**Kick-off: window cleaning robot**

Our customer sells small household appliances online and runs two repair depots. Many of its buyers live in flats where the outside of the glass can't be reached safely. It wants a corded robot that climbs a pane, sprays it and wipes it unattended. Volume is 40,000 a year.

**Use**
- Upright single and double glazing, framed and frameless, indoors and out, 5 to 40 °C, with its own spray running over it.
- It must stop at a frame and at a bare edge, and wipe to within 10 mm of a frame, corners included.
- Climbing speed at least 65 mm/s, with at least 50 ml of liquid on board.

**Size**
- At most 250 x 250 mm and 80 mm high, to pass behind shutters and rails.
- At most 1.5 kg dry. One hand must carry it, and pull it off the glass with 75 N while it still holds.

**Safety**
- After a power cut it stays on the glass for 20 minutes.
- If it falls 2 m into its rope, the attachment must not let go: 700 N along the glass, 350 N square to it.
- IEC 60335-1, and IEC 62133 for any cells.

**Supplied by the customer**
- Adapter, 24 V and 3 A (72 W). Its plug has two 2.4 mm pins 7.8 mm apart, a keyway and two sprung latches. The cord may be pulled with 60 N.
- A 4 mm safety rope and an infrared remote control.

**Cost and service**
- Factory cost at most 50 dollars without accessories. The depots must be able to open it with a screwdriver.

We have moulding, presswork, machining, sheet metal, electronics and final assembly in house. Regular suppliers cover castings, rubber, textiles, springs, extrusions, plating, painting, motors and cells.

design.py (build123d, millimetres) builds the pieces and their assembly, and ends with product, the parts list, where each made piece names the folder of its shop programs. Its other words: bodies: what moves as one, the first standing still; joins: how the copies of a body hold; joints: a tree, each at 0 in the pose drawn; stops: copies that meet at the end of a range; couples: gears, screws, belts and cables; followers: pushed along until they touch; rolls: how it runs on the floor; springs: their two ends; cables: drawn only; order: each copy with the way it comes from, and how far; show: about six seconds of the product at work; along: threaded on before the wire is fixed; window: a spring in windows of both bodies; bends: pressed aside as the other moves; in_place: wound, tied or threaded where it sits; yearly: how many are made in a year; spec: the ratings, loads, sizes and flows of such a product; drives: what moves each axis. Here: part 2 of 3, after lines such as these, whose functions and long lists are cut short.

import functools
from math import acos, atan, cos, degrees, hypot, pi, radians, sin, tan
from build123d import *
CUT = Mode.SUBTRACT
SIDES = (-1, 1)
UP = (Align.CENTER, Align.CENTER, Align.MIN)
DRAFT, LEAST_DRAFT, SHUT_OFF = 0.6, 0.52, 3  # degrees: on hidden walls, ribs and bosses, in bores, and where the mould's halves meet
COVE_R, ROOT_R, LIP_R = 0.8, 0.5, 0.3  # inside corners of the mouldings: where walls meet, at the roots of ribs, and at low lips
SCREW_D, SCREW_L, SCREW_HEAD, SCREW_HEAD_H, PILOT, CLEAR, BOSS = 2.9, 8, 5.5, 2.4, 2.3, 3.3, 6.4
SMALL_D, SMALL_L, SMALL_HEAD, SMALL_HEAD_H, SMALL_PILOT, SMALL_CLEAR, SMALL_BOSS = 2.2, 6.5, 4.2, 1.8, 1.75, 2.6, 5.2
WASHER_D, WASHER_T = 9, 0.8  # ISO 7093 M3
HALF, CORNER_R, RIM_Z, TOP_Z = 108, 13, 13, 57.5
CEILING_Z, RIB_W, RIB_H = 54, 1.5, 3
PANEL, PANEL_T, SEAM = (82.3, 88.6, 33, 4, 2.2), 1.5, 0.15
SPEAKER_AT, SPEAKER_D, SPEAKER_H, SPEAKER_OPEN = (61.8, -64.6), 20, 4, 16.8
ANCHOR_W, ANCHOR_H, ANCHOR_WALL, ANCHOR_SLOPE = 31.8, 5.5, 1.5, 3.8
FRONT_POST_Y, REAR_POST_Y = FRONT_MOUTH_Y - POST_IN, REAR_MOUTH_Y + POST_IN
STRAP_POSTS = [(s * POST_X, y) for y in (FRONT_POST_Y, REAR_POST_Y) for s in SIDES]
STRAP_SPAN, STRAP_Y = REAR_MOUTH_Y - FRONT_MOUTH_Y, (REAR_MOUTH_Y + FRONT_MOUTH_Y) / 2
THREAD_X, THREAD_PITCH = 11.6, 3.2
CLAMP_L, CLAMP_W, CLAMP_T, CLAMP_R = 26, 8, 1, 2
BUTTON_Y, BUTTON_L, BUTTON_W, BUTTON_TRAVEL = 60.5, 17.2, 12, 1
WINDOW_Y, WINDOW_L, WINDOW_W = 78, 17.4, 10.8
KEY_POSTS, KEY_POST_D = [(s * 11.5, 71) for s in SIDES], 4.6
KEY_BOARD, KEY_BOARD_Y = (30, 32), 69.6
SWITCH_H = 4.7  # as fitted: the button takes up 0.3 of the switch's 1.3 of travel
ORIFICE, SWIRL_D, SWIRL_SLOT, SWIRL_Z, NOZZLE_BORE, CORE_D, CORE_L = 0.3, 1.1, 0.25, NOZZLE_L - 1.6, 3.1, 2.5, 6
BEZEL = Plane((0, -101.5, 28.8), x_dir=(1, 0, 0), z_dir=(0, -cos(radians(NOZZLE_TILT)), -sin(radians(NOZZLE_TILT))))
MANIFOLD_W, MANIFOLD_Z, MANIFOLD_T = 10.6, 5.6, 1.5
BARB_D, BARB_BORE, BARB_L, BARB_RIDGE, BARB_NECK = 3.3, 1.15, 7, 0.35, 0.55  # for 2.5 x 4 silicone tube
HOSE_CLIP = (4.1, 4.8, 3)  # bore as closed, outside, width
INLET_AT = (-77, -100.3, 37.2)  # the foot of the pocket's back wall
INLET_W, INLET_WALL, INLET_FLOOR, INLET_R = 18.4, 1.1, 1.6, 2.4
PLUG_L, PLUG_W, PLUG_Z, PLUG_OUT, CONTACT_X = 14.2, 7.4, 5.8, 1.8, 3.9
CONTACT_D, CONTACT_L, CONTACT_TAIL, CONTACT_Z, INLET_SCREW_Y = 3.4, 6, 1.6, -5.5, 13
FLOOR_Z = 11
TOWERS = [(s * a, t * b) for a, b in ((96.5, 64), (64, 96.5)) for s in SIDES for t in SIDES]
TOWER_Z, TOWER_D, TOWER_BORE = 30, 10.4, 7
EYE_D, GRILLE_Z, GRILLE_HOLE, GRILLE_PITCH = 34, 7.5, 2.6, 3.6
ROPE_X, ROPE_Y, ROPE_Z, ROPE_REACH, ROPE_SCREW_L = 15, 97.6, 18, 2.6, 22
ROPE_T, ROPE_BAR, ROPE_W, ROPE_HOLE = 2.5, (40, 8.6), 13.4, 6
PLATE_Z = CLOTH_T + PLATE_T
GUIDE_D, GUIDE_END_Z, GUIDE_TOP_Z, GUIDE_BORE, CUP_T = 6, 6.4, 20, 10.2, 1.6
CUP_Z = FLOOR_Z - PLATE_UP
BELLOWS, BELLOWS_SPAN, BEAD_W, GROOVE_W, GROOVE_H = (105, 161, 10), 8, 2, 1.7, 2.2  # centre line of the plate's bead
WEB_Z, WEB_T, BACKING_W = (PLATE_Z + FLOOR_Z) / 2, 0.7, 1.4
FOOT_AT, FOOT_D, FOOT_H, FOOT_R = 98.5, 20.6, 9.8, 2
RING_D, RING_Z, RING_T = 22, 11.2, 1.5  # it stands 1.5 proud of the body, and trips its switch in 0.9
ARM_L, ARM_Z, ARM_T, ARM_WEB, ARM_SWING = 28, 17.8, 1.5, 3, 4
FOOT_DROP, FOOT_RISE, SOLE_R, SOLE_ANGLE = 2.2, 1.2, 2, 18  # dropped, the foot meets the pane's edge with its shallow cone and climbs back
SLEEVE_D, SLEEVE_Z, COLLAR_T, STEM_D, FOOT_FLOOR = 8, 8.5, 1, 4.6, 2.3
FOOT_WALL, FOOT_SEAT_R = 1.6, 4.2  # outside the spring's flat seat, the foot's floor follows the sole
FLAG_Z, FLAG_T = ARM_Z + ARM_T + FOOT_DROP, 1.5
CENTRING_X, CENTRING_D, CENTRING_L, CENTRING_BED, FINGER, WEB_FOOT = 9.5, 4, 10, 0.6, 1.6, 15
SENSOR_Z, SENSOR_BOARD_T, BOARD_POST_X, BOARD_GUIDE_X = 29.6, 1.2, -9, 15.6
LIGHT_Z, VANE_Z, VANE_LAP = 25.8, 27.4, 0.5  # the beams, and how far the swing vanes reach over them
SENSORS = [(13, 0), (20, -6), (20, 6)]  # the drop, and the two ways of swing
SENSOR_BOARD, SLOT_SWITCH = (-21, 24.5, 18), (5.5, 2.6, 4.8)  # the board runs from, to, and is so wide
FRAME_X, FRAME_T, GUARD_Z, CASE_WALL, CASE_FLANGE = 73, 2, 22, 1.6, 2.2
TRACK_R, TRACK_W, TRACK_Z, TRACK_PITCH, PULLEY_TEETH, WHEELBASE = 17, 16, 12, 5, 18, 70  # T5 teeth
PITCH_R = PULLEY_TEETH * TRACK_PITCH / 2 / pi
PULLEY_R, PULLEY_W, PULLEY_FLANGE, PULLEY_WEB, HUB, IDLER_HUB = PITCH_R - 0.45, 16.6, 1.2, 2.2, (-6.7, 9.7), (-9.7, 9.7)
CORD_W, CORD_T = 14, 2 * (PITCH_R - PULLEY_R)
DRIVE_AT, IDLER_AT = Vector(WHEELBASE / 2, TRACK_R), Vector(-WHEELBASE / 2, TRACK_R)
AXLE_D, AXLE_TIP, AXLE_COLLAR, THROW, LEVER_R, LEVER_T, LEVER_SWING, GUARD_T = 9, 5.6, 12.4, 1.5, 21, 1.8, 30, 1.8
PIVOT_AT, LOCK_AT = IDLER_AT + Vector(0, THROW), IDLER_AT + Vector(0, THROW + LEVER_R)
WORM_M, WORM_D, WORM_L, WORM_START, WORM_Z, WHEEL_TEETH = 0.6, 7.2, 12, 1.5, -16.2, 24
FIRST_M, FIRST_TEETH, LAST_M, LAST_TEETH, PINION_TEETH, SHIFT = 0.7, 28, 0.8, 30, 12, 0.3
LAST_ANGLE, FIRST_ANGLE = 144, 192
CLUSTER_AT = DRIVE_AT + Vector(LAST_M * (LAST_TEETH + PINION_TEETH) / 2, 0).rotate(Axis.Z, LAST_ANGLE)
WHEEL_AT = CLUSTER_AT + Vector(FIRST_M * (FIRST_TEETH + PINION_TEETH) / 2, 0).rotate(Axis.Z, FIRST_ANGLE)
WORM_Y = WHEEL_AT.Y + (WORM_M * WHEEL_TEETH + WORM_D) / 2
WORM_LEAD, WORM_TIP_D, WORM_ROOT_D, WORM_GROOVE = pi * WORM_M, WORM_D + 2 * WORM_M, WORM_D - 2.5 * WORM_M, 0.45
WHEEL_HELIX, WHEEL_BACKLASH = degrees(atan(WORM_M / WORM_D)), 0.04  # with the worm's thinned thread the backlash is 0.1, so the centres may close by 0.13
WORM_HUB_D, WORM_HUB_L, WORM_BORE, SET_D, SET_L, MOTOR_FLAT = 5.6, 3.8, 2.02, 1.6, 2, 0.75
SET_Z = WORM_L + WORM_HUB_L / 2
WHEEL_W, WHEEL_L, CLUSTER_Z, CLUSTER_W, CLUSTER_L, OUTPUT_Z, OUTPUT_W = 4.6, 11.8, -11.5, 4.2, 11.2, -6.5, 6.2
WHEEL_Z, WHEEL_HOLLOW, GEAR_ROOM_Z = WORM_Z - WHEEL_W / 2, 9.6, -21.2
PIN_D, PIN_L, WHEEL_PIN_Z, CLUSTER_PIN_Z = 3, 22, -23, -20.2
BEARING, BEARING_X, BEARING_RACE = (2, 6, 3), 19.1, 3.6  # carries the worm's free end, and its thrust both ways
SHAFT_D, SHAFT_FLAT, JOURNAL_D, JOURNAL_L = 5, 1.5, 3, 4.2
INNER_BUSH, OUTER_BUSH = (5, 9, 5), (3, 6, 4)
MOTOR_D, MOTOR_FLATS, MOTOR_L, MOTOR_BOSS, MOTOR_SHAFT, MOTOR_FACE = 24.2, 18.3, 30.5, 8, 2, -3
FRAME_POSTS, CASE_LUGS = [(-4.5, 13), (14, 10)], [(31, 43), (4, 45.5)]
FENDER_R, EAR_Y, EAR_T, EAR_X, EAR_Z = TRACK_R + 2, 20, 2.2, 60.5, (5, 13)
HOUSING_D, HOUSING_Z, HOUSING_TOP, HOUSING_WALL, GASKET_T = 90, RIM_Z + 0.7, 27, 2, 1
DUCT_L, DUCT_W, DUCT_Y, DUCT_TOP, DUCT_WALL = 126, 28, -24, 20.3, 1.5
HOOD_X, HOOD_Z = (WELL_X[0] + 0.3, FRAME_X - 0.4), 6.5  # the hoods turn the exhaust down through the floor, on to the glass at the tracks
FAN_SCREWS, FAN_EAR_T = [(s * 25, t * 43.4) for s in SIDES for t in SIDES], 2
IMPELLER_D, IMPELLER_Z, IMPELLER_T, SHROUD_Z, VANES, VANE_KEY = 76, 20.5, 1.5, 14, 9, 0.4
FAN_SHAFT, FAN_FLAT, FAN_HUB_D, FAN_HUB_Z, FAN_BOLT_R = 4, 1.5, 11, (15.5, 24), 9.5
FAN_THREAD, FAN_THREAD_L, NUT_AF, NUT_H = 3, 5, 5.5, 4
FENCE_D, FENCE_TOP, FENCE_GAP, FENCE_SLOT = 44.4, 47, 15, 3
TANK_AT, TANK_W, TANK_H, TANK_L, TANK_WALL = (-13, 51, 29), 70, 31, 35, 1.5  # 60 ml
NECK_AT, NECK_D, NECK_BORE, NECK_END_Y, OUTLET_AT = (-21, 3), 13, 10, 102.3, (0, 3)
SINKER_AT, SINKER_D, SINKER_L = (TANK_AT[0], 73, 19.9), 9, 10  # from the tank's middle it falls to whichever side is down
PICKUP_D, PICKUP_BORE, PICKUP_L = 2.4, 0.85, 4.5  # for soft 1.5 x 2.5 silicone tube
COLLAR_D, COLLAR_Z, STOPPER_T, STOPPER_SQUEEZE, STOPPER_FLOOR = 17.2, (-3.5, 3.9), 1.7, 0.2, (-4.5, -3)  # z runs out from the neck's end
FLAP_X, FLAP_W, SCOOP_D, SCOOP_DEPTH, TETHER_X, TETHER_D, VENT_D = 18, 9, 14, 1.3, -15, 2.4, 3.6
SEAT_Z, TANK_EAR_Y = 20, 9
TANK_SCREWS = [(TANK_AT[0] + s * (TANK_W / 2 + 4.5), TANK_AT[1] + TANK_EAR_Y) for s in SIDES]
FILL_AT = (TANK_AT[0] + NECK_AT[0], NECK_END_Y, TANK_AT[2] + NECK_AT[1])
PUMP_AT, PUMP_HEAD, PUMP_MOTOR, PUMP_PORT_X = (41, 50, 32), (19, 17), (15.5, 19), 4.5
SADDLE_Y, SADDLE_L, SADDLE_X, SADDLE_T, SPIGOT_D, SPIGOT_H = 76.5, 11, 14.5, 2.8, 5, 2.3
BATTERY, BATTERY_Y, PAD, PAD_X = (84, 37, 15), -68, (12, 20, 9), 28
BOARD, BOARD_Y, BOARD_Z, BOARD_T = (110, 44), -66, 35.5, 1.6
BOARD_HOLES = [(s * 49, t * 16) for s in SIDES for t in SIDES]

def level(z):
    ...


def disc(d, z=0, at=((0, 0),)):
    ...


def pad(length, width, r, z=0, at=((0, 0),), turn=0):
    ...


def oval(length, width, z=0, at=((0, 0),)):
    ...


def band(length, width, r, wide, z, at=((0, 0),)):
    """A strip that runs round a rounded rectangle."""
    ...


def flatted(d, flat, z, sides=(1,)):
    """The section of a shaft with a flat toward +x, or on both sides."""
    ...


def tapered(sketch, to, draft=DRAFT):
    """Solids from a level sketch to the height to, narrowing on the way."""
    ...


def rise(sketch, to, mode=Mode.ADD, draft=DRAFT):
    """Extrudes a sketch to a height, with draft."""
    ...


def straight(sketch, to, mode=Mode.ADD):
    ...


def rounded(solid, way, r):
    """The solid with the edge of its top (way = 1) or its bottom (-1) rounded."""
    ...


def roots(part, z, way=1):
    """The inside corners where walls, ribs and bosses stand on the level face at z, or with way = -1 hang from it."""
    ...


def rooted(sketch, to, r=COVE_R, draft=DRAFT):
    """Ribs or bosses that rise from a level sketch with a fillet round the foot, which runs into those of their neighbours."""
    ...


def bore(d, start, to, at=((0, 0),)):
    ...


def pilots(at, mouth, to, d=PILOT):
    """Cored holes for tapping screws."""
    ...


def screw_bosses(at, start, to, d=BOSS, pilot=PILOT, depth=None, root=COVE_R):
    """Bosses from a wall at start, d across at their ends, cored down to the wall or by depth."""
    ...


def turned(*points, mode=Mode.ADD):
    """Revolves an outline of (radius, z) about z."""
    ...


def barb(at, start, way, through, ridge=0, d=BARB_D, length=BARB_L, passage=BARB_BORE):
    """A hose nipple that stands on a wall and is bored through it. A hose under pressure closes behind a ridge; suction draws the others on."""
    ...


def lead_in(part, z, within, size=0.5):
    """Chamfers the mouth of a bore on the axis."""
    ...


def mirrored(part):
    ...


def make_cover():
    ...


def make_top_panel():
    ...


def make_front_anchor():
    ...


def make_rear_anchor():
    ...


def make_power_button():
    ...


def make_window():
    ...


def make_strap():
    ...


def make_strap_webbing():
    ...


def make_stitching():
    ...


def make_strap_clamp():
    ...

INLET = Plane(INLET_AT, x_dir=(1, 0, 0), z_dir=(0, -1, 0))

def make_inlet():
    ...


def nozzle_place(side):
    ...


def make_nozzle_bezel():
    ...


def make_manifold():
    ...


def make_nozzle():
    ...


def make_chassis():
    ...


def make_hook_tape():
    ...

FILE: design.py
def make_bellows():
    low, high, roll, half, tip, lead = WEB_Z - WEB_T / 2, WEB_Z + WEB_T / 2, 1.5, BEAD_W / 2, BEAD_W / 2 - 0.45, 0.8
    path = pad(*BELLOWS, 0).wire()
    with BuildPart() as bellows:
        with BuildSketch(Plane(path @ 0, x_dir=(path % 0).cross(Vector(0, 0, 1)), z_dir=-(path % 0))):  # both beads taper, to find their grooves
            Polygon((-half, PLATE_Z + lead), (-tip, PLATE_Z), (tip, PLATE_Z), (half, PLATE_Z + lead), (half, low), (BELLOWS_SPAN + half, low), (BELLOWS_SPAN + half, FLOOR_Z - lead),
                    (BELLOWS_SPAN + tip, FLOOR_Z), (BELLOWS_SPAN - tip, FLOOR_Z), (BELLOWS_SPAN - half, FLOOR_Z - lead), (BELLOWS_SPAN - half, high), (-half, high), align=None)
            with Locations((BELLOWS_SPAN / 2, low)):  # the roll that gives it its travel
                Circle(roll + WEB_T / 2)
                Circle(roll - WEB_T / 2, mode=CUT)
                Rectangle(2 * roll + 1, 2 * roll, align=(Align.CENTER, Align.MAX), mode=CUT)
        sweep(path=path)
    return bellows.part


def rope_eye_outline():
    """A bar across the bay, held at both ends, with the eye in its middle."""
    with BuildSketch() as sketch:
        RectangleRounded(*ROPE_BAR, 2)
        with Locations((0, ROPE_REACH)):
            Circle(ROPE_W / 2)
            Circle(ROPE_HOLE / 2, mode=CUT)
        with GridLocations(2 * ROPE_X, 0, 2, 1):
            Circle(CLEAR / 2 + 0.1, mode=CUT)
    return sketch.sketch


def make_rope_eye():
    with BuildPart() as eye:
        extrude(rope_eye_outline(), ROPE_T)
    return eye.part


# ---------------------------------------------------------------- corner units

def make_corner_arm():
    top, foot, neck, rib_y = ARM_Z + ARM_T, [(ARM_L, 0)], 4.4, 4.7
    fingers = [(CENTRING_X, s * (CENTRING_L / 2 + 0.03 + FINGER / 2)) for s in SIDES]
    with BuildPart() as arm:  # all
        with BuildSketch(level(ARM_Z)) as plate:
            with Locations((ARM_L / 2, 0)):
                SlotCenterToCenter(ARM_L, SLEEVE_D + 0.8)
            with Locations((SENSORS[1][0] / 2, 0)):
                SlotCenterToCenter(SENSORS[1][0], 2 * rib_y + 1.4)
            with Locations((CENTRING_X, 0)):  # the roof over the spring
                RectangleRounded(6, CENTRING_L + 2 * FINGER + 1.4, 1)
            with Locations((SENSORS[1][0], 0)):
                RectangleRounded(4, 2 * SENSORS[2][1] + 2.4, 1)
        straight(plate.sketch, top)
        rise(disc(8.8, top), SENSOR_Z - 0.2)
        rise(disc(9, ARM_Z), RIM_Z + 0.05)
        rise(disc(SLEEVE_D + 0.75, ARM_Z, foot), RING_Z + RING_T + 0.2)
        straight(disc(SLEEVE_D, RING_Z + RING_T + 0.2, foot), SLEEVE_Z + COLLAR_T)
        chamfer(arm.edges().group_by(Axis.Z)[0], 0.3)
        straight(pad(ARM_L - 7, ARM_WEB, 0, ARM_Z, [(ARM_L / 2, 0)]) - pad(CENTRING_D + 0.7, ARM_WEB + 1, 0, ARM_Z, [(CENTRING_X, 0)]), WEB_FOOT)
        straight(pad(SENSORS[1][0], 1.2, 0, top, [(SENSORS[1][0] / 2, s * rib_y) for s in SIDES]), top + 3)  # they bridge the web's window
        rise(pad(FINGER, FINGER, 0, ARM_Z, fingers), RIM_Z + 0.7, draft=LEAST_DRAFT)  # one at each end of the spring, with a pointed tip
        rise(pad(FINGER - 0.08, FINGER - 0.08, 0, RIM_Z + 0.7, fingers), RIM_Z + 0.2, draft=40)
        blade = SENSORS[2][1] + VANE_LAP + 0.07 - neck / 2  # two vanes for the swing switches; they also guide the flag
        rise(pad(1.4, blade, 0, top, [(SENSORS[1][0], s * (neck + blade) / 2) for s in SIDES]), VANE_Z)
        rise(disc(SMALL_BOSS + 0.6, RIM_Z), SENSOR_Z, CUT)
        rise(disc(SMALL_BOSS + 1.8, RIM_Z), RIM_Z + 1, CUT, draft=45)  # a lead-in, which also clears the fillet at the foot of the post
        rise(disc(STEM_D + 0.25, SLEEVE_Z + COLLAR_T, foot), top, CUT, LEAST_DRAFT)
    return arm.part


def make_corner_ring():
    with BuildPart() as ring:
        Cylinder(RING_D / 2, RING_T, align=UP)
        chamfer(ring.edges(), 0.25)
        bore(SLEEVE_D + 0.2, 0, RING_T)
    return ring.part


def make_ring_collar():
    with BuildPart() as collar:  # a cup that the foot's spring holds on the sleeve
        straight(disc(SLEEVE_D + 3.4), RING_Z - 0.1 - SLEEVE_Z)
        bore(SLEEVE_D - 0.06, COLLAR_T, RING_Z)
        bore(STEM_D + 0.5, 0, COLLAR_T)
    return collar.part


def make_corner_foot():
    with BuildPart() as foot:
        r = FOOT_D / 2 - FOOT_H * tan(radians(DRAFT))
        heel = (r - SOLE_R) * tan(radians(SOLE_ANGLE))
        inner_heel = FOOT_FLOOR + (r - FOOT_WALL - FOOT_SEAT_R) * tan(radians(SOLE_ANGLE))
        turned((0, 0), (SOLE_R, 0), (r, heel), (FOOT_D / 2, FOOT_H), (0, FOOT_H))
        fillet(foot.edges().filter_by_position(Axis.Z, heel - 0.1, heel + 0.1), FOOT_R)
        turned((0, FOOT_FLOOR), (FOOT_SEAT_R, FOOT_FLOOR), (r - FOOT_WALL, inner_heel), (FOOT_D / 2 - FOOT_WALL, FOOT_H), (0, FOOT_H), mode=CUT)
        fillet(foot.edges().filter_by(GeomType.CIRCLE).filter_by_position(Axis.Z, inner_heel - 0.1, inner_heel + 0.1), FOOT_R - 1.4)
        rise(disc(STEM_D + 1.4, FOOT_FLOOR), SLEEVE_Z - FOOT_RISE)  # the stem
        rise(disc(STEM_D + 0.05, SLEEVE_Z - FOOT_RISE), FLAG_Z, draft=LEAST_DRAFT)
        pilots([(0, 0)], FLAG_Z, 4, SMALL_PILOT)
    return foot.part


def make_drop_flag():
    reach = SENSORS[0][0] - ARM_L
    with BuildPart() as flag:
        with BuildSketch() as plate:
            Circle(3.4)
            with Locations((reach / 2, 0)):
                Rectangle(-reach, 4)
            with Locations((reach, 0)):
                RectangleRounded(2.4, 7, 0.5)
        straight(plate.sketch, FLAG_T)
        rise(pad(1.2, 6, 0, FLAG_T, [(reach, 0)]), LIGHT_Z + FOOT_DROP / 2 - FLAG_Z)
        bore(SMALL_CLEAR - 0.2, 0, FLAG_T)
    return flag.part


def bare_board(length, width, thickness, holes, hole_d, at=(0, 0)):
    with BuildPart() as board:
        straight(pad(length, width, 2, 0, [at]), thickness)
        bore(hole_d, 0, thickness, holes)
    return board.part


SENSOR_OUTLINE = (SENSOR_BOARD[1] - SENSOR_BOARD[0], SENSOR_BOARD[2], SENSOR_BOARD_T, [(0, 0), (BOARD_POST_X, 0)], 2.7, (sum(SENSOR_BOARD[:2]) / 2, 0))
KEY_OUTLINE = (*KEY_BOARD, BOARD_T, [(x, y - KEY_BOARD_Y) for x, y in KEY_POSTS], 2.7, (0, 0))
MAIN_OUTLINE = (*BOARD, BOARD_T, BOARD_HOLES, 3.2, (0, 0))


def make_corner_board():
    return bare_board(*SENSOR_OUTLINE)


def make_button_board():
    return bare_board(*KEY_OUTLINE)


def make_main_board():
    return bare_board(*MAIN_OUTLINE)


# ---------------------------------------------------------------- track modules, all

def gear_outline(module, teeth, shift, z, backlash=0.1):
    """Involute teeth of 20 degrees, one of them on +x."""
    pitch = module * teeth / 2
    base, tip, root = pitch * cos(radians(20)), pitch + module * (1 + shift), pitch - module * (1.25 - shift)
    involute = lambda r: tan(a := acos(min(base / r, 1))) - a
    half = lambda r: (module * (pi / 2 + 2 * shift * tan(radians(20))) - backlash) / 2 / pitch + involute(pitch) - involute(r)
    start = max(base, root)
    point = lambda r, k, side: (r * cos(a := 2 * pi * k / teeth + side * half(r)), r * sin(a))
    with BuildSketch(level(z)) as sketch:
        with BuildLine(mode=Mode.PRIVATE) as tooth:
            for side in SIDES:
                ThreePointArc(*[point(start + (tip - start) * f, 0, side) for f in (0, 0.45, 1)])
                if root < start:
                    Line(point(root, 0, side), point(start, 0, side))
            Line(point(tip, 0, -1), point(tip, 0, 1))
            Line(point(root, 0, 1), point(root, 1, -1))
        make_face([edge.rotate(Axis.Z, 360 * k / teeth) for k in range(teeth) for edge in tooth.edges()])
    return sketch.sketch


def make_worm():
    with BuildPart() as worm:
        Cylinder(WORM_TIP_D / 2, WORM_L, align=UP)
        chamfer(worm.edges().filter_by(GeomType.CIRCLE), 0.5)
        depth = (WORM_TIP_D - WORM_ROOT_D) / 2 + 0.1
        flank = WORM_GROOVE / 2 + depth * tan(radians(20))
        with BuildPart(mode=Mode.PRIVATE) as groove:
            with BuildSketch(Plane.XZ):
                Polygon((WORM_ROOT_D / 2, -WORM_GROOVE / 2), (WORM_ROOT_D / 2 + depth, -flank), (WORM_ROOT_D / 2 + depth, flank), (WORM_ROOT_D / 2, WORM_GROOVE / 2), align=None)
            sweep(path=Edge.make_helix(WORM_LEAD, WORM_LEAD, WORM_ROOT_D / 2), is_frenet=True)
        for k in range(-1, int(WORM_L / WORM_LEAD) + 2):
            add(groove.part.moved(Pos(0, 0, k * WORM_LEAD)), mode=CUT)
        straight(disc(WORM_HUB_D, WORM_L), WORM_L + WORM_HUB_L)
        bore(WORM_BORE, 0, WORM_L + WORM_HUB_L)
        with Locations(Plane((0, 0, SET_Z), z_dir=(1, 0, 0))):
            Cylinder(SET_D / 2, WORM_HUB_D, align=UP, mode=CUT)
    return worm.part


def cluster(wheel, wheel_w, pinion_module, length, hollow, twist=0):
    """A wheel and a pinion in one, on a fixed pin; the wheel is cored from its back, and its teeth turn by twist from face to face."""
    with BuildPart() as gear:
        if twist:
            loft([wheel.moved(Pos(0, 0, z) * Rot(0, 0, s * twist / 2)) for s, z in zip(SIDES, (0, wheel_w))], ruled=True)
        else:
            extrude(wheel, wheel_w)
        extrude(gear_outline(pinion_module, PINION_TEETH, SHIFT, wheel_w), length - wheel_w)
        straight(disc(hollow) - disc(PIN_D + 3), wheel_w - 2, CUT)
        bore(PIN_D + 0.12, 0, length)
    return gear.part


def make_worm_wheel():
    """Helical and right-handed, at the worm's lead angle."""
    twist = degrees(WHEEL_W * tan(radians(WHEEL_HELIX)) / (WORM_M * WHEEL_TEETH / 2))
    return cluster(gear_outline(WORM_M, WHEEL_TEETH, 0, 0, WHEEL_BACKLASH), WHEEL_W, FIRST_M, WHEEL_L, WHEEL_HOLLOW, twist)


def make_cluster_gear():
    return cluster(gear_outline(FIRST_M, FIRST_TEETH, -SHIFT, 0), CLUSTER_W, LAST_M, CLUSTER_L, 14)


def make_output_gear():
    with BuildPart() as gear:
        extrude(gear_outline(LAST_M, LAST_TEETH, -SHIFT, 0), OUTPUT_W)
        rise(disc(17.6) - disc(SHAFT_D + 4.6), OUTPUT_W - 2.4, CUT)
        straight(flatted(SHAFT_D - 0.1, SHAFT_FLAT - 0.03, 0, SIDES), OUTPUT_W, CUT)  # 0.06 tight on the shaft
        lead_in(gear, OUTPUT_W, SHAFT_D / 2)
    return gear.part


def belt_tooth(play=0):
    """A T5 tooth on the pitch line, pointing to -y, which meets the band square; with play, the pulley's groove, which flares to its mouth."""
    land = PULLEY_R - PITCH_R
    root = [(1.45, land + 0.35)] if play else [(1.22, land + 0.35), (1.22, land - 0.3)]
    flank = [*root, (0.89, land - 1.2 - play)]
    with BuildSketch() as sketch:
        Polygon(*[(-x - play, y) for x, y in flank], *[(x + play, y) for x, y in flank[::-1]], align=None)
    return sketch.sketch


def pulley(flange_side, hub_d, hub):
    half, flange = PULLEY_W / 2, PULLEY_W / 2 + PULLEY_FLANGE
    with BuildPart() as wheel:
        with BuildSketch(level(flange_side * half)) as rim:
            Circle(PULLEY_R + half * tan(radians(LEAST_DRAFT)))  # the drafted rim is at size in the middle of the track
            with PolarLocations(PITCH_R, PULLEY_TEETH):
                add(belt_tooth(0.12), rotation=-90, mode=CUT)
        rise(rim.sketch, -flange_side * half, draft=LEAST_DRAFT)
        straight(disc(2 * PULLEY_R + 3, flange_side * half), flange_side * flange)
        for s in SIDES:  # cored from both faces
            rise(disc(2 * PULLEY_R - 6, s * flange), s * PULLEY_WEB / 2, CUT)
        for end in hub:
            rise(disc(hub_d), end)
        fillet([edge for s in SIDES for edge in roots(wheel, s * PULLEY_WEB / 2, s)], COVE_R)
    return wheel.part


def make_drive_pulley():
    with BuildPart() as wheel:
        add(pulley(1, SHAFT_D + 4.4, HUB))
        for end in HUB:
            rise(flatted(SHAFT_D + 0.02, SHAFT_FLAT + 0.03, 0), end, CUT, -LEAST_DRAFT)
        lead_in(wheel, HUB[0], SHAFT_D / 2 + 0.5, 0.7)
    return wheel.part


def make_idler_pulley():
    with BuildPart() as wheel:
        add(pulley(-1, AXLE_D + 3.6, IDLER_HUB))
        rise(disc(AXLE_D + 0.22, IDLER_HUB[1]), IDLER_HUB[0], CUT, LEAST_DRAFT)
        lead_in(wheel, IDLER_HUB[1], AXLE_D / 2 + 0.5)
    return wheel.part


def make_pulley_flange():
    """The second flange of each pulley, welded on once the track is on."""
    with BuildPart() as flange:
        straight(disc(2 * PULLEY_R + 3), PULLEY_FLANGE)
        straight(disc(2 * PULLEY_R - 6.15), -1.2)
        chamfer(flange.edges().group_by(Axis.Z)[0], 0.3)
        bore(2 * PULLEY_R - 8.6, -1.2, PULLEY_FLANGE)
    return flange.part


def make_idler_axle():
    """It turns about z in frame and guard; the lever points to +x, and the idler's journal lies the other way."""
    face, journal = GUARD_Z + GUARD_T, [(-THROW, 0)]
    arc = Edge.make_circle(LEVER_R, start_angle=-LEVER_SWING, end_angle=LEVER_SWING)
    with BuildPart() as axle:
        with BuildSketch(level(face)) as lever:
            Circle(AXLE_COLLAR / 2 + 1.2)
            Polygon((0, -AXLE_COLLAR / 2), arc @ 0, arc @ 1, (0, AXLE_COLLAR / 2), align=None)
            SlotArc(arc, CLEAR + 3.2)
            SlotArc(arc, CLEAR, mode=CUT)
        straight(lever.sketch, face + LEVER_T)
        straight(disc(AXLE_COLLAR, face), GUARD_Z)
        rise(disc(AXLE_D, GUARD_Z, journal), FRAME_T + 0.2, draft=LEAST_DRAFT)
        straight(disc(AXLE_TIP, FRAME_T + 0.2), -0.4)
        chamfer(axle.edges().group_by(Axis.Z)[0], 0.6)
        rise(disc(AXLE_D - 4, face + LEVER_T, journal), FRAME_T + 1.6, CUT, LEAST_DRAFT)
    return axle.part


def along_track(r, pitch, first):
    """Places on the two straight runs and round the two ends, at radius r, each with its y axis outward; pitch is measured on the pitch line."""
    runs = [Location((s * (first + k * pitch - WHEELBASE / 2), s * r, 0), 90 - 90 * s) for s in SIDES for k in range(round(WHEELBASE / pitch))]
    turns = [degrees((first + k * pitch) / PITCH_R) for k in range(round(pi * PITCH_R / pitch))]
    return runs + [Pos(s * WHEELBASE / 2, 0) * Rot(0, 0, 90 - 90 * s - a) * Pos(0, r) for s in SIDES for a in turns]


def make_track():
    with BuildPart() as track:
        with BuildSketch():
            SlotCenterToCenter(WHEELBASE, 2 * TRACK_R)
            SlotCenterToCenter(WHEELBASE, 2 * PULLEY_R, mode=CUT)
            with Locations(*along_track(PITCH_R, TRACK_PITCH, TRACK_PITCH / 2)):
                add(belt_tooth())
            with Locations(*along_track(TRACK_R, TRACK_PITCH, TRACK_PITCH / 2)):  # the tread's grooves
                Circle(0.7, mode=CUT)
        extrude(amount=TRACK_W / 2, both=True)
        add(make_track_cord(), mode=CUT)
    return track.part


def make_track_cord():
    """The endless woven band on the pitch line; the rubber is cured through and round it."""
    with BuildPart() as cord:
        with BuildSketch():
            SlotCenterToCenter(WHEELBASE, 2 * (PULLEY_R + CORD_T))
            SlotCenterToCenter(WHEELBASE, 2 * PULLEY_R, mode=CUT)
        extrude(amount=CORD_W / 2, both=True)
    return cord.part


SHAFT_L = GUARD_Z - 0.4 + JOURNAL_L - OUTPUT_Z
SHAFT_FLATS = [(0, OUTPUT_W), (TRACK_Z + HUB[0] - OUTPUT_Z, SHAFT_L - JOURNAL_L)]


def make_drive_shaft():
    r, j, shoulder = SHAFT_D / 2 - 0.02, JOURNAL_D / 2 - 0.02, SHAFT_L - JOURNAL_L
    with BuildPart() as shaft:
        turned((0, 0), (r - 0.3, 0), (r, 0.3), (r, shoulder - 0.3), (r - 0.3, shoulder), (j, shoulder), (j, SHAFT_L - 0.3), (j - 0.3, SHAFT_L), (0, SHAFT_L))
        for (start, end), sides in zip(SHAFT_FLATS, (SIDES, (1,))):  # two flats for the short gear, one for the pulley
            straight(pad(4, 8, 0, start, [(s * (SHAFT_FLAT + 2), 0) for s in sides]), end, CUT)
    return shaft.part


MOTOR_MID = MOTOR_FACE - MOTOR_L / 2
MOTOR_FLOOR = WORM_Z - MOTOR_FLATS / 2


def motor_pocket(grow):
    """It is longer behind, where the motor's square end has to clear the fillet."""
    return pad(MOTOR_L + 1.3 + 2 * grow, MOTOR_D + 0.9 + 2 * grow, 1.2 + grow, 0, [(MOTOR_MID - 0.3, WORM_Y)])


def case_rooms(grow):
    """The gear case's rooms for the output gear, the two clusters, the worm and the motor; with grow, the walls round them."""
    rooms = [(disc(LAST_M * (LAST_TEETH + 2) + 1 + 2 * grow, 0, [DRIVE_AT]), OUTPUT_Z - 0.3),
             (disc(FIRST_M * (FIRST_TEETH + 2) + 1.2 + 2 * grow, 0, [CLUSTER_AT]), GEAR_ROOM_Z),
             (disc(WORM_M * (WHEEL_TEETH + 2) + 1.4 + 2 * grow, 0, [WHEEL_AT]), GEAR_ROOM_Z),
             (pad(19 + 2 * grow, WORM_TIP_D + 4 + 2 * grow, 1.2 + grow, 0, [(MOTOR_FACE + 11.6, WORM_Y - 1)]), GEAR_ROOM_Z),
             (motor_pocket(grow), MOTOR_FLOOR)]
    return [rounded(tapered(sketch, depth - grow)[0], -1, COVE_R + grow) for sketch, depth in rooms]


def open_seat(d, start, end, top=0, draft=SHUT_OFF):
    """A round seat on the worm's axis from x = start to end, open toward the frame."""
    r = d / 2
    mouth = r + (top - WORM_Z) * tan(radians(draft))
    with BuildPart() as slot:
        with BuildSketch(Plane.YZ.offset(start)):
            with BuildLine():
                Polyline((WORM_Y - r, WORM_Z), (WORM_Y - mouth, top), (WORM_Y + mouth, top), (WORM_Y + r, WORM_Z))
                ThreePointArc((WORM_Y + r, WORM_Z), (WORM_Y, WORM_Z - r), (WORM_Y - r, WORM_Z))
            make_face()
        extrude(amount=end - start)
    return slot.part


def motor_saddle():
    """The slots in both end walls that take the motor's bearing bosses."""
    return open_seat(MOTOR_BOSS + 0.06, MOTOR_FACE + 3, MOTOR_FACE - MOTOR_L - 3)


def case_flange(z):
    (ax, ay), (bx, by), (cx, cy), (dx, dy) = *FRAME_POSTS, *CASE_LUGS
    with BuildSketch(level(z)) as sketch:
        Polygon((ax, ay), (bx, by), (DRIVE_AT.X, DRIVE_AT.Y), (cx, cy), (dx, dy), (ax, dy - 2), align=None)
        offset(amount=BOSS / 2 + 0.4)
    return sketch.sketch


@functools.cache
def make_gear_case_right():
    with BuildPart() as case:
        add(case_rooms(CASE_WALL))
        fillet(case.edges(Select.NEW), COVE_R)
        straight(case_flange(0), -CASE_FLANGE)
        fillet(roots(case, -CASE_FLANGE, -1), ROOT_R)
        rise(disc(PIN_D + 3.2, GEAR_ROOM_Z - CASE_WALL, [WHEEL_AT]), WHEEL_PIN_Z - 1.6)
        add(case_rooms(0), mode=CUT)
        add(motor_saddle(), mode=CUT)
        rooted(disc(PIN_D + 3, GEAR_ROOM_Z, [WHEEL_AT]), WHEEL_Z - 0.2)
        rooted(disc(PIN_D + 3.2, GEAR_ROOM_Z, [CLUSTER_AT]), CLUSTER_Z - 0.2)
        start, end, top = BEARING_X - 0.05, BEARING_X + BEARING[2] + 0.05, CLUSTER_Z - 0.8  # the bearing's seat, between two cheeks
        rise(pad(end - start + 2.6, BEARING[1] + 3.4, 0, GEAR_ROOM_Z, [((start + end) / 2, WORM_Y - 0.5)]), top)
        add([open_seat(BEARING[1] + 0.04, start, end, top, 1), open_seat(BEARING_RACE + 0.8, start - 1.5, end + 1.5, top)], mode=CUT)
        bore(PIN_D - 0.03, WHEEL_Z, WHEEL_PIN_Z, [WHEEL_AT])
        bore(PIN_D - 0.03, CLUSTER_Z, CLUSTER_PIN_Z, [CLUSTER_AT])
        bore(SHAFT_D + 5.4, OUTPUT_Z, OUTPUT_Z - 0.85, [DRIVE_AT])  # clears the output gear's gate mark
        bore(CLEAR, 0, -CASE_FLANGE, FRAME_POSTS + CASE_LUGS)
    return case.part


def make_gear_case_left():
    return mirrored(make_gear_case_right())


def arch(r, z):
    """The outline of the wheel well: round over the pulleys, straight down to the chassis."""
    with BuildSketch(level(z)) as sketch:
        with Locations((0, RIM_Z + 0.3)):
            Rectangle(WHEELBASE + 2 * r, TRACK_R + r - RIM_Z - 0.3, align=(Align.CENTER, Align.MIN))
        fillet(sketch.vertices().group_by(Axis.Y)[-1], r)
    return sketch.sketch


def side_plate(z):
    with BuildSketch(level(z)) as sketch:
        add(arch(FENDER_R + CASE_WALL, 0))
        with Locations((0, TRACK_R)):
            SlotCenterToCenter(WHEELBASE, 2 * TRACK_R - 4.2)
    return sketch.sketch


def ear_holes():
    return [Solid.make_cylinder(CLEAR / 2, 6, Plane((s * EAR_X, EAR_Y - 1, z), z_dir=(0, 1, 0))) for s in SIDES for z in EAR_Z]


@functools.cache
def make_track_frame_right():
    wall_x = WHEELBASE / 2 + FENDER_R + 0.2
    with BuildPart() as frame:
        with BuildSketch() as plate:
            add([side_plate(0), arch(FENDER_R + CASE_WALL + COVE_R + 0.2, 0), case_flange(0), motor_pocket(CASE_WALL), disc(BOSS + 2.6, 0, [LOCK_AT, *CASE_LUGS])])
        straight(plate.sketch, FRAME_T)
        rise(arch(FENDER_R + CASE_WALL, FRAME_T), GUARD_Z)
        rise(arch(FENDER_R + 0.2, GUARD_Z) + pad(WHEELBASE + 2 * FENDER_R + 0.4, 4, 0, GUARD_Z, [(0, RIM_Z)]), FRAME_T, CUT)
        fillet(roots(frame, FRAME_T), COVE_R)
        rise(pad(EAR_X + 4 - wall_x, EAR_T + 0.12, 0, 0, [(s * (EAR_X + 4 + wall_x) / 2, EAR_Y + EAR_T / 2) for s in SIDES]), EAR_Z[1] + 4, draft=LEAST_DRAFT)
        fillet(frame.edges(Select.NEW), COVE_R)
        add(ear_holes(), mode=CUT)
        rooted(disc(INNER_BUSH[1] + 4, FRAME_T, [DRIVE_AT]), INNER_BUSH[2])
        bore(INNER_BUSH[1] - 0.06, 0, INNER_BUSH[2], [DRIVE_AT])
        bore(AXLE_TIP + 0.1, 0, FRAME_T, [PIVOT_AT])
        screw_bosses([LOCK_AT], FRAME_T, GUARD_Z + GUARD_T, BOSS - 0.4, depth=GUARD_Z / 2)
        rooted(disc(PIN_D + 3, 0, [WHEEL_AT]), WHEEL_Z + WHEEL_L + 0.2)
        bore(PIN_D + 0.1, WHEEL_Z + WHEEL_L, WHEEL_PIN_Z + PIN_L + 0.5, [WHEEL_AT])
        straight(disc(PIN_D + 2.6, FRAME_T, [CLUSTER_AT]) - disc(2 * PULLEY_R + 4.2, FRAME_T, [DRIVE_AT]), FRAME_T + 1.2)  # caps the pin, clear of the pulley's flange
        bore(PIN_D + 0.1, 0, FRAME_T, [CLUSTER_AT])
        rooted(pad(1.6, 12, 0, 0, [(MOTOR_MID + s * 10, WORM_Y) for s in SIDES]), WORM_Z + MOTOR_FLATS / 2)  # they hold the motor by its flat
        screw_bosses(FRAME_POSTS, FRAME_T, GUARD_Z, depth=GUARD_Z / 2 - 1)
        rooted(disc(BOSS, FRAME_T, CASE_LUGS), 8.5)
        pilots([*FRAME_POSTS, LOCK_AT], 0, GUARD_Z / 2 - 1)
        pilots(CASE_LUGS, 0, 7)
    return frame.part


def make_track_frame_left():
    return mirrored(make_track_frame_right())


@functools.cache
def make_track_guard_right():
    seat = OUTER_BUSH[2]
    with BuildPart() as guard:
        straight(side_plate(0), GUARD_T)
        rise(disc(OUTER_BUSH[1] + 3.6, GUARD_T, [DRIVE_AT]), seat + 1.3)
        bore(OUTER_BUSH[1] - 0.06, 0, seat, [DRIVE_AT])
        bore(AXLE_COLLAR + 0.1, 0, GUARD_T, [PIVOT_AT])
        bore(BOSS, 0, GUARD_T, [LOCK_AT])
        bore(CLEAR, 0, GUARD_T, FRAME_POSTS)
    return guard.part


def make_track_guard_left():
    return mirrored(make_track_guard_right())


# ---------------------------------------------------------------- fan, all

def housing_rooms(grow=0):
    duct = pad(2 * (HOOD_X[1] - DUCT_WALL + grow), DUCT_W - 2 * (DUCT_WALL - grow), 1 + grow, HOUSING_Z, [(0, DUCT_Y)])
    rooms = [(disc(HOUSING_D - 2 * (HOUSING_WALL - grow), HOUSING_Z), HOUSING_TOP - HOUSING_WALL, HOUSING_WALL / 2), (duct, DUCT_TOP - DUCT_WALL, DUCT_WALL / 2)]
    return [rounded(tapered(sketch, top + grow)[0], 1, r + grow) for sketch, top, r in rooms]


def housing_flange(z):
    with BuildSketch(level(z)) as sketch:
        Circle(HOUSING_D / 2 + 1.6)
        with Locations((0, DUCT_Y)):
            Rectangle(DUCT_L, DUCT_W + 3.2)
    return sketch.sketch

def make_fan_housing():
    with BuildPart() as housing:
        add([housing_rooms(HOUSING_WALL)[0], housing_rooms(DUCT_WALL)[1]])
        fillet(housing.edges(Select.NEW), COVE_R)
        straight(housing_flange(HOUSING_Z) + disc(BOSS + 1.5, HOUSING_Z, FAN_SCREWS), HOUSING_Z + FAN_EAR_T)
        fillet(roots(housing, HOUSING_Z + FAN_EAR_T), HOUSING_WALL / 2)
        hoods = band(2 * HOOD_X[1] - DUCT_WALL, DUCT_W - DUCT_WALL, 1 + DUCT_WALL / 2, DUCT_WALL, HOUSING_Z, [(0, DUCT_Y)])
        rise(hoods - pad(2 * HOOD_X[0], 2 * DUCT_W, 0, HOUSING_Z, [(0, DUCT_Y)]), HOOD_Z)
        add(housing_rooms(), mode=CUT)
        rooted(disc(35.4, HOUSING_TOP), HOUSING_TOP + 1.5, ROOT_R, 0)
        fence = disc(FENCE_D + 1.6, HOUSING_TOP) - disc(FENCE_D - 1.6, HOUSING_TOP) - pad(FENCE_GAP, FENCE_D, 0, HOUSING_TOP, [(0, -FENCE_D / 2)])
        slots = pad(6, FENCE_SLOT, 0, HOUSING_TOP, PolarLocations(FENCE_D / 2, 5, -30, 300).locations)
        rooted(fence - slots, FENCE_TOP)  # reaches over the rotor, nearly to the cover, and keeps leads and tubes off it
        rooted(pad(24, 1.4, 0, HOUSING_TOP, PolarLocations(29, 6).locations), HOUSING_TOP + 1.5, ROOT_R, 0)
        bore(30.6, HOUSING_TOP, HOUSING_TOP + 1.5)  # centres the motor
        bore(FAN_SHAFT + 5.5, HOUSING_TOP, HOUSING_TOP - HOUSING_WALL)
        bore(CLEAR, HOUSING_TOP, HOUSING_TOP - HOUSING_WALL, PolarLocations(FAN_BOLT_R, 3).locations)
        bore(CLEAR, HOUSING_Z, HOUSING_Z + FAN_EAR_T, FAN_SCREWS)
    return housing.part


def gasket_outline():
    with BuildSketch() as sketch:
        add(housing_flange(0))
        Circle(HOUSING_D / 2 - HOUSING_WALL, mode=CUT)
        with Locations((0, DUCT_Y)):
            Rectangle(DUCT_L - 8, DUCT_W - 4, mode=CUT)
    return sketch.sketch


def make_fan_gasket():
    with BuildPart() as gasket:
        extrude(gasket_outline(), GASKET_T)
    return gasket.part


def vanes(width, z):
    inner, outer = EYE_D / 2 + 0.5, IMPELLER_D / 2 - 1.9
    arc = Edge.make_three_point_arc(*[Vector(r, 0).rotate(Axis.Z, a) for r, a in ((inner, 0), ((inner + outer) / 2, -28), (outer, -52))])
    with BuildSketch(level(z)) as sketch:
        with PolarLocations(0, VANES):
            SlotArc(arc, width)
    return sketch.sketch


def make_impeller():
    with BuildPart() as impeller:
        straight(disc(IMPELLER_D, IMPELLER_Z), IMPELLER_Z + IMPELLER_T)
        rise(vanes(1.25, IMPELLER_Z), SHROUD_Z + IMPELLER_T - VANE_KEY)
        rise(disc(FAN_HUB_D, IMPELLER_Z), FAN_HUB_Z[0], draft=20)
        straight(disc(FAN_HUB_D, IMPELLER_Z + IMPELLER_T), FAN_HUB_Z[1])
        fillet(roots(impeller, IMPELLER_Z, -1) + roots(impeller, IMPELLER_Z + IMPELLER_T), COVE_R)
        straight(flatted(FAN_SHAFT + 0.02, FAN_FLAT + 0.01, FAN_HUB_Z[0]), FAN_HUB_Z[1], CUT)
    return impeller.part


def make_impeller_shroud():
    neck = EYE_D / 2 - 0.6
    with BuildPart() as shroud:
        turned((neck - 1.3, FLOOR_Z + 0.3), (neck - 0.05, FLOOR_Z + 0.3), (neck, SHROUD_Z), (IMPELLER_D / 2, SHROUD_Z), (IMPELLER_D / 2, SHROUD_Z + IMPELLER_T),
               (neck - 0.3, SHROUD_Z + IMPELLER_T), (neck - 1.25, SHROUD_Z + 0.4))
        straight(vanes(1.3, SHROUD_Z + IMPELLER_T), SHROUD_Z + IMPELLER_T - VANE_KEY, CUT)
    return shroud.part


# ---------------------------------------------------------------- tank and pump, with z to the front and y up, all

def facing_front(at):
    return Plane(at, x_dir=(1, 0, 0), z_dir=(0, -1, 0)).location


def tank_room():
    return tapered(pad(TANK_W - 2 * TANK_WALL, TANK_H - 2 * TANK_WALL, 3), TANK_WALL - TANK_L)[0]


def screw_slot(x, y, z, way, width=CLEAR):
    """An open slot for an upright screw, from z along the pull."""
    with BuildPart() as slot:
        with BuildSketch(Plane((x, y - 2, z + way * 10), x_dir=(0, 0, 1), z_dir=(0, 1, 0))):
            SlotCenterToCenter(20, width)
        extrude(amount=6)
    return slot.part


def make_tank():
    neck_z, ear_y = TANK_AT[1] - NECK_END_Y, SEAT_Z - TANK_AT[2]
    with BuildPart() as tank:
        rise(pad(TANK_W, TANK_H, 3 + TANK_WALL), -TANK_L)
        rise(pad(TANK_W + 18, 2.2, 0, 0, [(0, ear_y + 1)]), -TANK_EAR_Y - 5, draft=LEAST_DRAFT)
        rise(disc(NECK_D + 0.4, -TANK_L, [NECK_AT]), neck_z)
        add(tank_room(), mode=CUT)
        rise(disc(NECK_BORE + 0.35, TANK_WALL - TANK_L, [NECK_AT]), neck_z, CUT)
        add([screw_slot(x - TANK_AT[0], ear_y, -TANK_EAR_Y, -1) for x, _ in TANK_SCREWS], mode=CUT)
    return tank.part


def make_tank_cap():
    with BuildPart() as cap:
        straight(pad(TANK_W, TANK_H, 3 + TANK_WALL), TANK_WALL)
        straight(band(TANK_W - 2 * TANK_WALL - 1.4, TANK_H - 2 * TANK_WALL - 1.4, 2.3, 1.2, 0), -2)
        barb(OUTLET_AT, TANK_WALL, 1, TANK_WALL)
        barb(OUTLET_AT, 0, -1, 0, 0, PICKUP_D, PICKUP_L, PICKUP_BORE)
    return cap.part


def make_fill_collar():
    """A funnel that seals round the tank's neck and in the cover's hole, so that what is spilt stays outside."""
    r, neck, (start, end) = COLLAR_D / 2 + 0.4, NECK_D / 2 - 0.2, COLLAR_Z
    with BuildPart() as collar:
        turned((neck + 0.6, start), (r - 0.8, start), (r, start + 1.5), (r, end), (r - 1.6, end), (NECK_BORE / 2 + 0.3, 0.6), (NECK_BORE / 2 + 0.3, 0), (neck, 0), (neck, start + 0.8))
    return collar.part


def make_fill_plug():
    r, hollow, face, (tip, floor) = NECK_BORE / 2, NECK_BORE / 2 - 1.7, COLLAR_Z[1], STOPPER_FLOOR
    top, tether = face + STOPPER_T, [(TETHER_X, 0)]
    with BuildPart() as plug:
        turned((VENT_D / 2 - 0.15, tip), (r - 0.6, tip), (r + STOPPER_SQUEEZE, tip + 1), (r + STOPPER_SQUEEZE, -1), (r - 0.1, -0.4), (r - 0.1, face), (COLLAR_D / 2, face), (COLLAR_D / 2, top),
               (hollow + 0.2, top), (hollow, floor), (VENT_D / 2 - 0.15, floor))
        with BuildSketch(level(face + 0.4)) as tabs:  # the flap that it is pulled by, and the tether
            with Locations((FLAP_X / 2, 0)):
                RectangleRounded(FLAP_X, FLAP_W, 3)
            with Locations((TETHER_X / 2, 0)):
                SlotCenterToCenter(-TETHER_X, TETHER_D + 2)
            Circle(r, mode=CUT)
        straight(tabs.sketch, top)
        straight(disc(TETHER_D, top, tether), -7)  # it slides out of the cover as far as its head
        rise(disc(TETHER_D + 1.2, -7, tether), -9.5, draft=20)
    return plug.part


def make_pump_saddle():
    foot_y = SEAT_Z - PUMP_AT[2]
    with BuildPart() as saddle:
        with BuildSketch(level(-SADDLE_L / 2)):
            Circle(PUMP_MOTOR[0] / 2 + 2)
            with Locations((0, foot_y)):
                Rectangle(2 * SADDLE_X + 8.6, SADDLE_T, align=(Align.CENTER, Align.MIN))
                Rectangle(8, 4, align=(Align.CENTER, Align.MIN))
            Circle(PUMP_MOTOR[0] / 2 - 0.35, mode=CUT)
        extrude(amount=SADDLE_L)
        add([screw_slot(s * SADDLE_X, foot_y, 0, -1, SPIGOT_D + 0.1) for s in SIDES], mode=CUT)
    return saddle.part


def make_battery_pad():
    with BuildPart() as foam:
        straight(pad(*PAD[:2], 1), PAD[2])
    return foam.part


# ---------------------------------------------------------------- bought parts, all

def pan_screw(d, length, head, height, point=True):
    with BuildPart() as screw:
        tip = [(0, -length), (0.1 * d, -length), (d / 2, 0.8 * d - length)] if point else [(0, -length), (0.4 * d, -length), (d / 2, 0.1 * d - length)]
        turned(*tip, (d / 2, 0), (head / 2, 0), (head / 2, 0.58 * height), (0.33 * head, height), (0, height))
        for turn in (0, 90):
            straight(pad(0.5 * head, 0.13 * head, 0, height, turn=turn), 0.45 * height, CUT)
    return screw.part


def make_screw():
    return pan_screw(SCREW_D, SCREW_L, SCREW_HEAD, SCREW_HEAD_H)


def make_long_screw():
    return pan_screw(SCREW_D, ROPE_SCREW_L, SCREW_HEAD, SCREW_HEAD_H)


def make_small_screw():
    return pan_screw(SMALL_D, SMALL_L, SMALL_HEAD, SMALL_HEAD_H)


def make_motor_screw():
    return pan_screw(3, 5, 5.6, 2.4, point=False)


def make_set_screw():
    with BuildPart() as screw:
        turned((0, -SET_L), (SET_D / 2 - 0.2, -SET_L), (SET_D / 2, 0.2 - SET_L), (SET_D / 2, 0), (0, 0))
        with BuildSketch():
            RegularPolygon(0.35, 6, major_radius=False)
        extrude(amount=-0.8, mode=CUT)
    return screw.part


def make_lock_nut():
    with BuildPart() as nut:
        with BuildSketch():
            RegularPolygon(NUT_AF / 2, 6, major_radius=False)
        extrude(amount=2.4)
        rise(disc(NUT_AF - 0.3, 2.4), NUT_H, draft=14)
        bore(FAN_THREAD, 0, NUT_H)
    return nut.part


def make_sinker():
    with BuildPart() as sinker:
        Cylinder(SINKER_D / 2, SINKER_L, align=UP)
        fillet(sinker.edges().filter_by(GeomType.CIRCLE), 1.5)
        bore(2, 0, SINKER_L)
    return sinker.part


def make_vent_valve():
    with BuildPart() as valve:
        straight(disc(VENT_D + 2), 0.8)
        straight(disc(VENT_D), -2)
        loft([disc(VENT_D, -2), oval(VENT_D, 0.8, -6)], ruled=True)
        rise(disc(VENT_D - 1.6, 0.8), -3, CUT, draft=5)
    return valve.part


def sleeve(inner, outer, length, edge=0):
    with BuildPart() as body:
        Cylinder(outer / 2, length, align=UP)
        if inner:
            bore(inner, 0, length)
        if edge:
            chamfer(body.edges().filter_by(GeomType.CIRCLE), edge)
    return body.part


# Coil springs: wire, outside diameter, active coils, free length, fitted length
PLATE_SPRING = (0.45, 8.6, 4, 16, GUIDE_TOP_Z - CUP_Z)
FOOT_SPRING = (0.35, 7.4, 4, 11.5, SLEEVE_Z - FOOT_FLOOR)
CENTRING_SPRING = (0.45, CENTRING_D, 7, 12.6, CENTRING_L)


def coil(wire, outer, coils, free, fitted):
    return sleeve(outer - 2 * wire, outer, fitted)


def make_plate_spring():
    return coil(*PLATE_SPRING)


def make_foot_spring():
    return coil(*FOOT_SPRING)


def make_centring_spring():
    return coil(*CENTRING_SPRING)


def make_track_motor():
    """Its face is z = 0, its flats look along y, and the encoder's board stands behind it."""
    with BuildPart() as motor:
        with BuildSketch() as can:
            Circle(MOTOR_D / 2)
            Rectangle(MOTOR_D + 1, MOTOR_FLATS, mode=Mode.INTERSECT)
        straight(can.sketch, -MOTOR_L)
        fillet(motor.faces().sort_by(Axis.Z)[-1].edges(), 1)  # the drawn can's edge
        straight(disc(MOTOR_BOSS, 2), -MOTOR_L - 2.8)
        straight(pad(22, 17, 2, -MOTOR_L - 2.8), -MOTOR_L - 4.4)
        straight(pad(3.5, 12, 0, -MOTOR_L - 4.4, [(9, 0)]), -MOTOR_L - 8)  # six-pole socket
        bore(MOTOR_SHAFT + 0.06, 2, -MOTOR_L - 5)
    return motor.part


def make_track_rotor():
    with BuildPart() as rotor:
        hub = WORM_START + WORM_L - MOTOR_FACE
        straight(disc(MOTOR_SHAFT, hub), -MOTOR_L - 7.5)
        straight(flatted(MOTOR_SHAFT, MOTOR_FLAT, hub), hub + WORM_HUB_L)
        straight(disc(MOTOR_SHAFT, hub + WORM_HUB_L), BEARING_X + BEARING[2] - MOTOR_FACE)
        straight(disc(12, -MOTOR_L - 5), -MOTOR_L - 7.5)  # the encoder's magnet
    return rotor.part


def make_fan_stator():
    with BuildPart() as stator:
        turned((FAN_SHAFT / 2 + 0.03, 0), (15.2, 0), (15.2, 2.4), (20, 2.4), (20, 4), (6, 4), (6, 6), (14, 6), (14, 14), (FAN_SHAFT / 2 + 0.03, 14))
        straight(pad(12, 9, 1, 2.4, [(0, -22)]), 4)  # the driver board's tab and socket
        straight(pad(10, 4.5, 0, 4, [(0, -23.5)]), 9)
        bore(3, 0, 3.6, PolarLocations(FAN_BOLT_R, 3).locations)
    return stator.part


def make_fan_rotor():
    end, shoulder = FAN_HUB_Z[0] - HOUSING_TOP, FAN_HUB_Z[1] - HOUSING_TOP
    with BuildPart() as rotor:
        turned((0, shoulder), (3.5, shoulder), (3.5, -0.2), (FAN_SHAFT / 2, -0.2), (FAN_SHAFT / 2, 14.1), (4, 14.1), (4, 15), (14.4, 15), (14.4, 5), (17.5, 5), (17.5, 15.5), (16, 17), (0, 17))
        straight(flatted(FAN_SHAFT, FAN_FLAT, shoulder), end + 0.3)
        straight(disc(FAN_THREAD, end + 0.3), end - FAN_THREAD_L)
    return rotor.part


def make_pump():
    with BuildPart() as pump:
        straight(disc(PUMP_HEAD[0]), -PUMP_HEAD[1])
        straight(disc(PUMP_MOTOR[0], -PUMP_HEAD[1]), -PUMP_HEAD[1] - PUMP_MOTOR[1])
        for s in SIDES:
            barb((s * PUMP_PORT_X, 0), 0, 1, 4, BARB_RIDGE)
        straight(pad(1.5, 0.4, 0, -PUMP_HEAD[1] - PUMP_MOTOR[1], [(s * 4, 4) for s in SIDES]), -PUMP_HEAD[1] - PUMP_MOTOR[1] - 2.5)
    return pump.part


def make_battery():
    with BuildPart() as pack:
        Box(*BATTERY, align=UP)
        fillet(pack.edges(), 2)
    return pack.part


def make_speaker():
    with BuildPart() as speaker:
        turned((0, -SPEAKER_H), (5, -SPEAKER_H), (5, -2.5), (7.7, -2.5), (8.1, -1), (SPEAKER_D / 2, -1), (SPEAKER_D / 2, 0), (SPEAKER_OPEN / 2, 0), (3.6, -1.2), (0, -0.4))
    return speaker.part


def make_contact():
    with BuildPart() as contact:
        r, tail = CONTACT_D / 2 - 0.03, CONTACT_TAIL / 2
        turned((0, -3), (tail, -3), (tail, 0), (r, 0), (r, CONTACT_L), (1.2, CONTACT_L), (1.2, 0.8), (0, 0.8))
    return contact.part


def make_slot_switch():
    with BuildPart() as switch:
        Box(*SLOT_SWITCH, align=UP)
        straight(pad(3, 3, 0, SLOT_SWITCH[2]), 1, CUT)
    return switch.part


def make_key_switch():
    with BuildPart() as switch:
        straight(pad(6, 6, 0), 3.5)
        straight(pad(9, 0.7, 0, 0, [(0, s * 2.25) for s in SIDES]), 0.3)
        bore(3.7, 3.5, 2.7 - BUTTON_TRAVEL)
    return switch.part


def make_key_plunger():
    return sleeve(0, 3.5, SWITCH_H - 2.7)


# ---------------------------------------------------------------- places

def meshing(turn, teeth, other_teeth, toward):
    """The angle of a gear that meshes with one standing at turn; toward is the direction from that one to this."""
    return toward + 180 + 180 / other_teeth + (toward - turn) * teeth / other_teeth


CLUSTER_TURN = meshing(0, LAST_TEETH, PINION_TEETH, LAST_ANGLE)
WHEEL_TURN = meshing(CLUSTER_TURN, FIRST_TEETH, PINION_TEETH, FIRST_ANGLE)
WORM_TURN = -360 * (WHEEL_AT.X + WORM_M * WHEEL_TEETH / 2 * radians(90 - WHEEL_TURN) - WORM_START) / WORM_LEAD
OVER = Rot(180, 0, 0)
KEY_Z = TOP_Z + ANCHOR_H - ANCHOR_WALL


def module(side):
    return Plane((side * FRAME_X, 0, 0), x_dir=(0, 1, 0), z_dir=(1, 0, 0)).location


def in_module(side, at, z, turn=0, way=1):
    """A place in a track module, with its z axis outward (or with way = -1, inward)."""
    x, y = tuple(at)[:2]
    return Plane((side * (FRAME_X + z), x, y), x_dir=(0, cos(radians(turn)), sin(radians(turn))), z_dir=(side * way, 0, 0)).location


def on_motor(side, y, x_way=1):
    return Plane((side * (FRAME_X + WORM_Z), y, WORM_Y), x_dir=(0, 0, x_way), z_dir=(0, 1, 0)).location


def on_rotor(side, y):
    return on_motor(side, y, -1) * Rot(0, 0, WORM_TURN)


def centring_seat(corner, along=0):
    return corner * Pos(CENTRING_X, along - CENTRING_L / 2, RIM_Z + CENTRING_BED + CENTRING_D / 2) * Rot(-90, 0, 0)


CLIP_SEATS = [*[facing_front(PUMP_AT) * Pos(s * PUMP_PORT_X, 0, 0) for s in SIDES], BEZEL.location * Pos(0, 0, -MANIFOLD_Z - MANIFOLD_T) * OVER]  # the pump's ports, and the spray head
FILLER = Pos(*FILL_AT) * Rot(-90, 0, 0)


def spot(place):
    return [round(v, 3) for v in place.position]


if __name__ == "__main__":
    screw, small_screw, motor_screw, set_screw = make_screw(), make_small_screw(), make_motor_screw(), make_set_screw()
    washer, pin, nozzle_pin, hose_clip = sleeve(3.2, WASHER_D, WASHER_T), sleeve(0, PIN_D, PIN_L, 0.3), sleeve(0, CORE_D, CORE_L, 0.2), sleeve(*HOSE_CLIP)
    inner_ring, outer_ring = sleeve(BEARING[0], BEARING_RACE, BEARING[2]), sleeve(BEARING_RACE + 0.06, *BEARING[1:])
    inner_bush, outer_bush = sleeve(*INNER_BUSH, 0.2), sleeve(*OUTER_BUSH, 0.2)
    stitching, clamp, nozzle, contact, tape, foam = make_stitching(), make_strap_clamp(), make_nozzle(), make_contact(), make_hook_tape(), make_battery_pad()
    arm, ring, collar, foot, flag = make_corner_arm(), make_corner_ring(), make_ring_collar(), make_corner_foot(), make_drop_flag()
    corner_board, slot_switch = make_corner_board(), make_slot_switch()
    plate_spring, foot_spring, centring_spring = make_plate_spring(), make_foot_spring(), make_centring_spring()
    motor, rotor, worm, worm_wheel, cluster_gear, output_gear = make_track_motor(), make_track_rotor(), make_worm(), make_worm_wheel(), make_cluster_gear(), make_output_gear()
    shaft, drive_pulley, idler_pulley, track = make_drive_shaft(), make_drive_pulley(), make_idler_pulley(), make_track()
    axle, flange, cord, long_screw = make_idler_axle(), make_pulley_flange(), make_track_cord(), make_long_screw()
    assembly = Compound(children=[
        Location() * make_chassis(),  # Chassis-1
        Location() * make_cover(),  # Cover-1
        *[Pos(*at, TOWER_Z - 2) * OVER * screw for at in TOWERS],  # Cover screw
        Pos(0, 0, TOP_Z - PANEL_T) * make_top_panel(),  # Top panel-1
        Pos(0, STRAP_Y, TOP_Z) * make_strap(),  # Strap-1
        Pos(0, STRAP_Y, TOP_Z) * make_strap_webbing(),  # Strap webbing-1
        *[Pos(s * THREAD_X, STRAP_Y, TOP_Z) * stitching for s in SIDES],  # Stitching
        Pos(0, FRONT_POST_Y, TOP_Z) * Rot(0, 0, 180) * make_front_anchor(),  # Front anchor-1
        Pos(0, REAR_POST_Y, TOP_Z) * make_rear_anchor(),  # Rear anchor-1
        *[Pos(0, y, CEILING_Z - CLAMP_T) * clamp for y in (FRONT_POST_Y, REAR_POST_Y)],  # Strap clamp
        *[Pos(*at, CEILING_Z - CLAMP_T) * OVER * screw for at in STRAP_POSTS],  # Anchor screw
        Pos(0, BUTTON_Y, KEY_Z) * make_power_button(),  # Power button-1
        Pos(0, WINDOW_Y, KEY_Z) * make_window(),  # Window-1
        Pos(0, KEY_BOARD_Y, CEILING_Z - BOARD_T) * make_button_board(),  # Button board-1
        Pos(0, BUTTON_Y, CEILING_Z) * make_key_switch(),  # Key switch-1
        Pos(0, BUTTON_Y, CEILING_Z + 2.7) * make_key_plunger(),  # Key plunger-1
        *[Pos(*at, CEILING_Z - BOARD_T) * OVER * small_screw for at in KEY_POSTS],  # Button board screw
        Pos(*SPEAKER_AT, CEILING_Z) * make_speaker(),  # Speaker-1
        INLET.location * make_inlet(),  # Inlet-1
        *[INLET.location * Pos(s * CONTACT_X, PLUG_Z, CONTACT_Z) * contact for s in SIDES],  # Inlet contact
        Pos(INLET_AT[0], INLET_AT[1] + INLET_SCREW_Y, INLET_AT[2] - INLET_FLOOR) * OVER * small_screw,  # Inlet screw-1
        BEZEL.location * make_nozzle_bezel(),  # Nozzle bezel-1
        BEZEL.location * Pos(0, 0, -MANIFOLD_Z) * make_manifold(),  # Manifold-1
        *[BEZEL.location * nozzle_place(s) * nozzle for s in SIDES],  # Nozzle
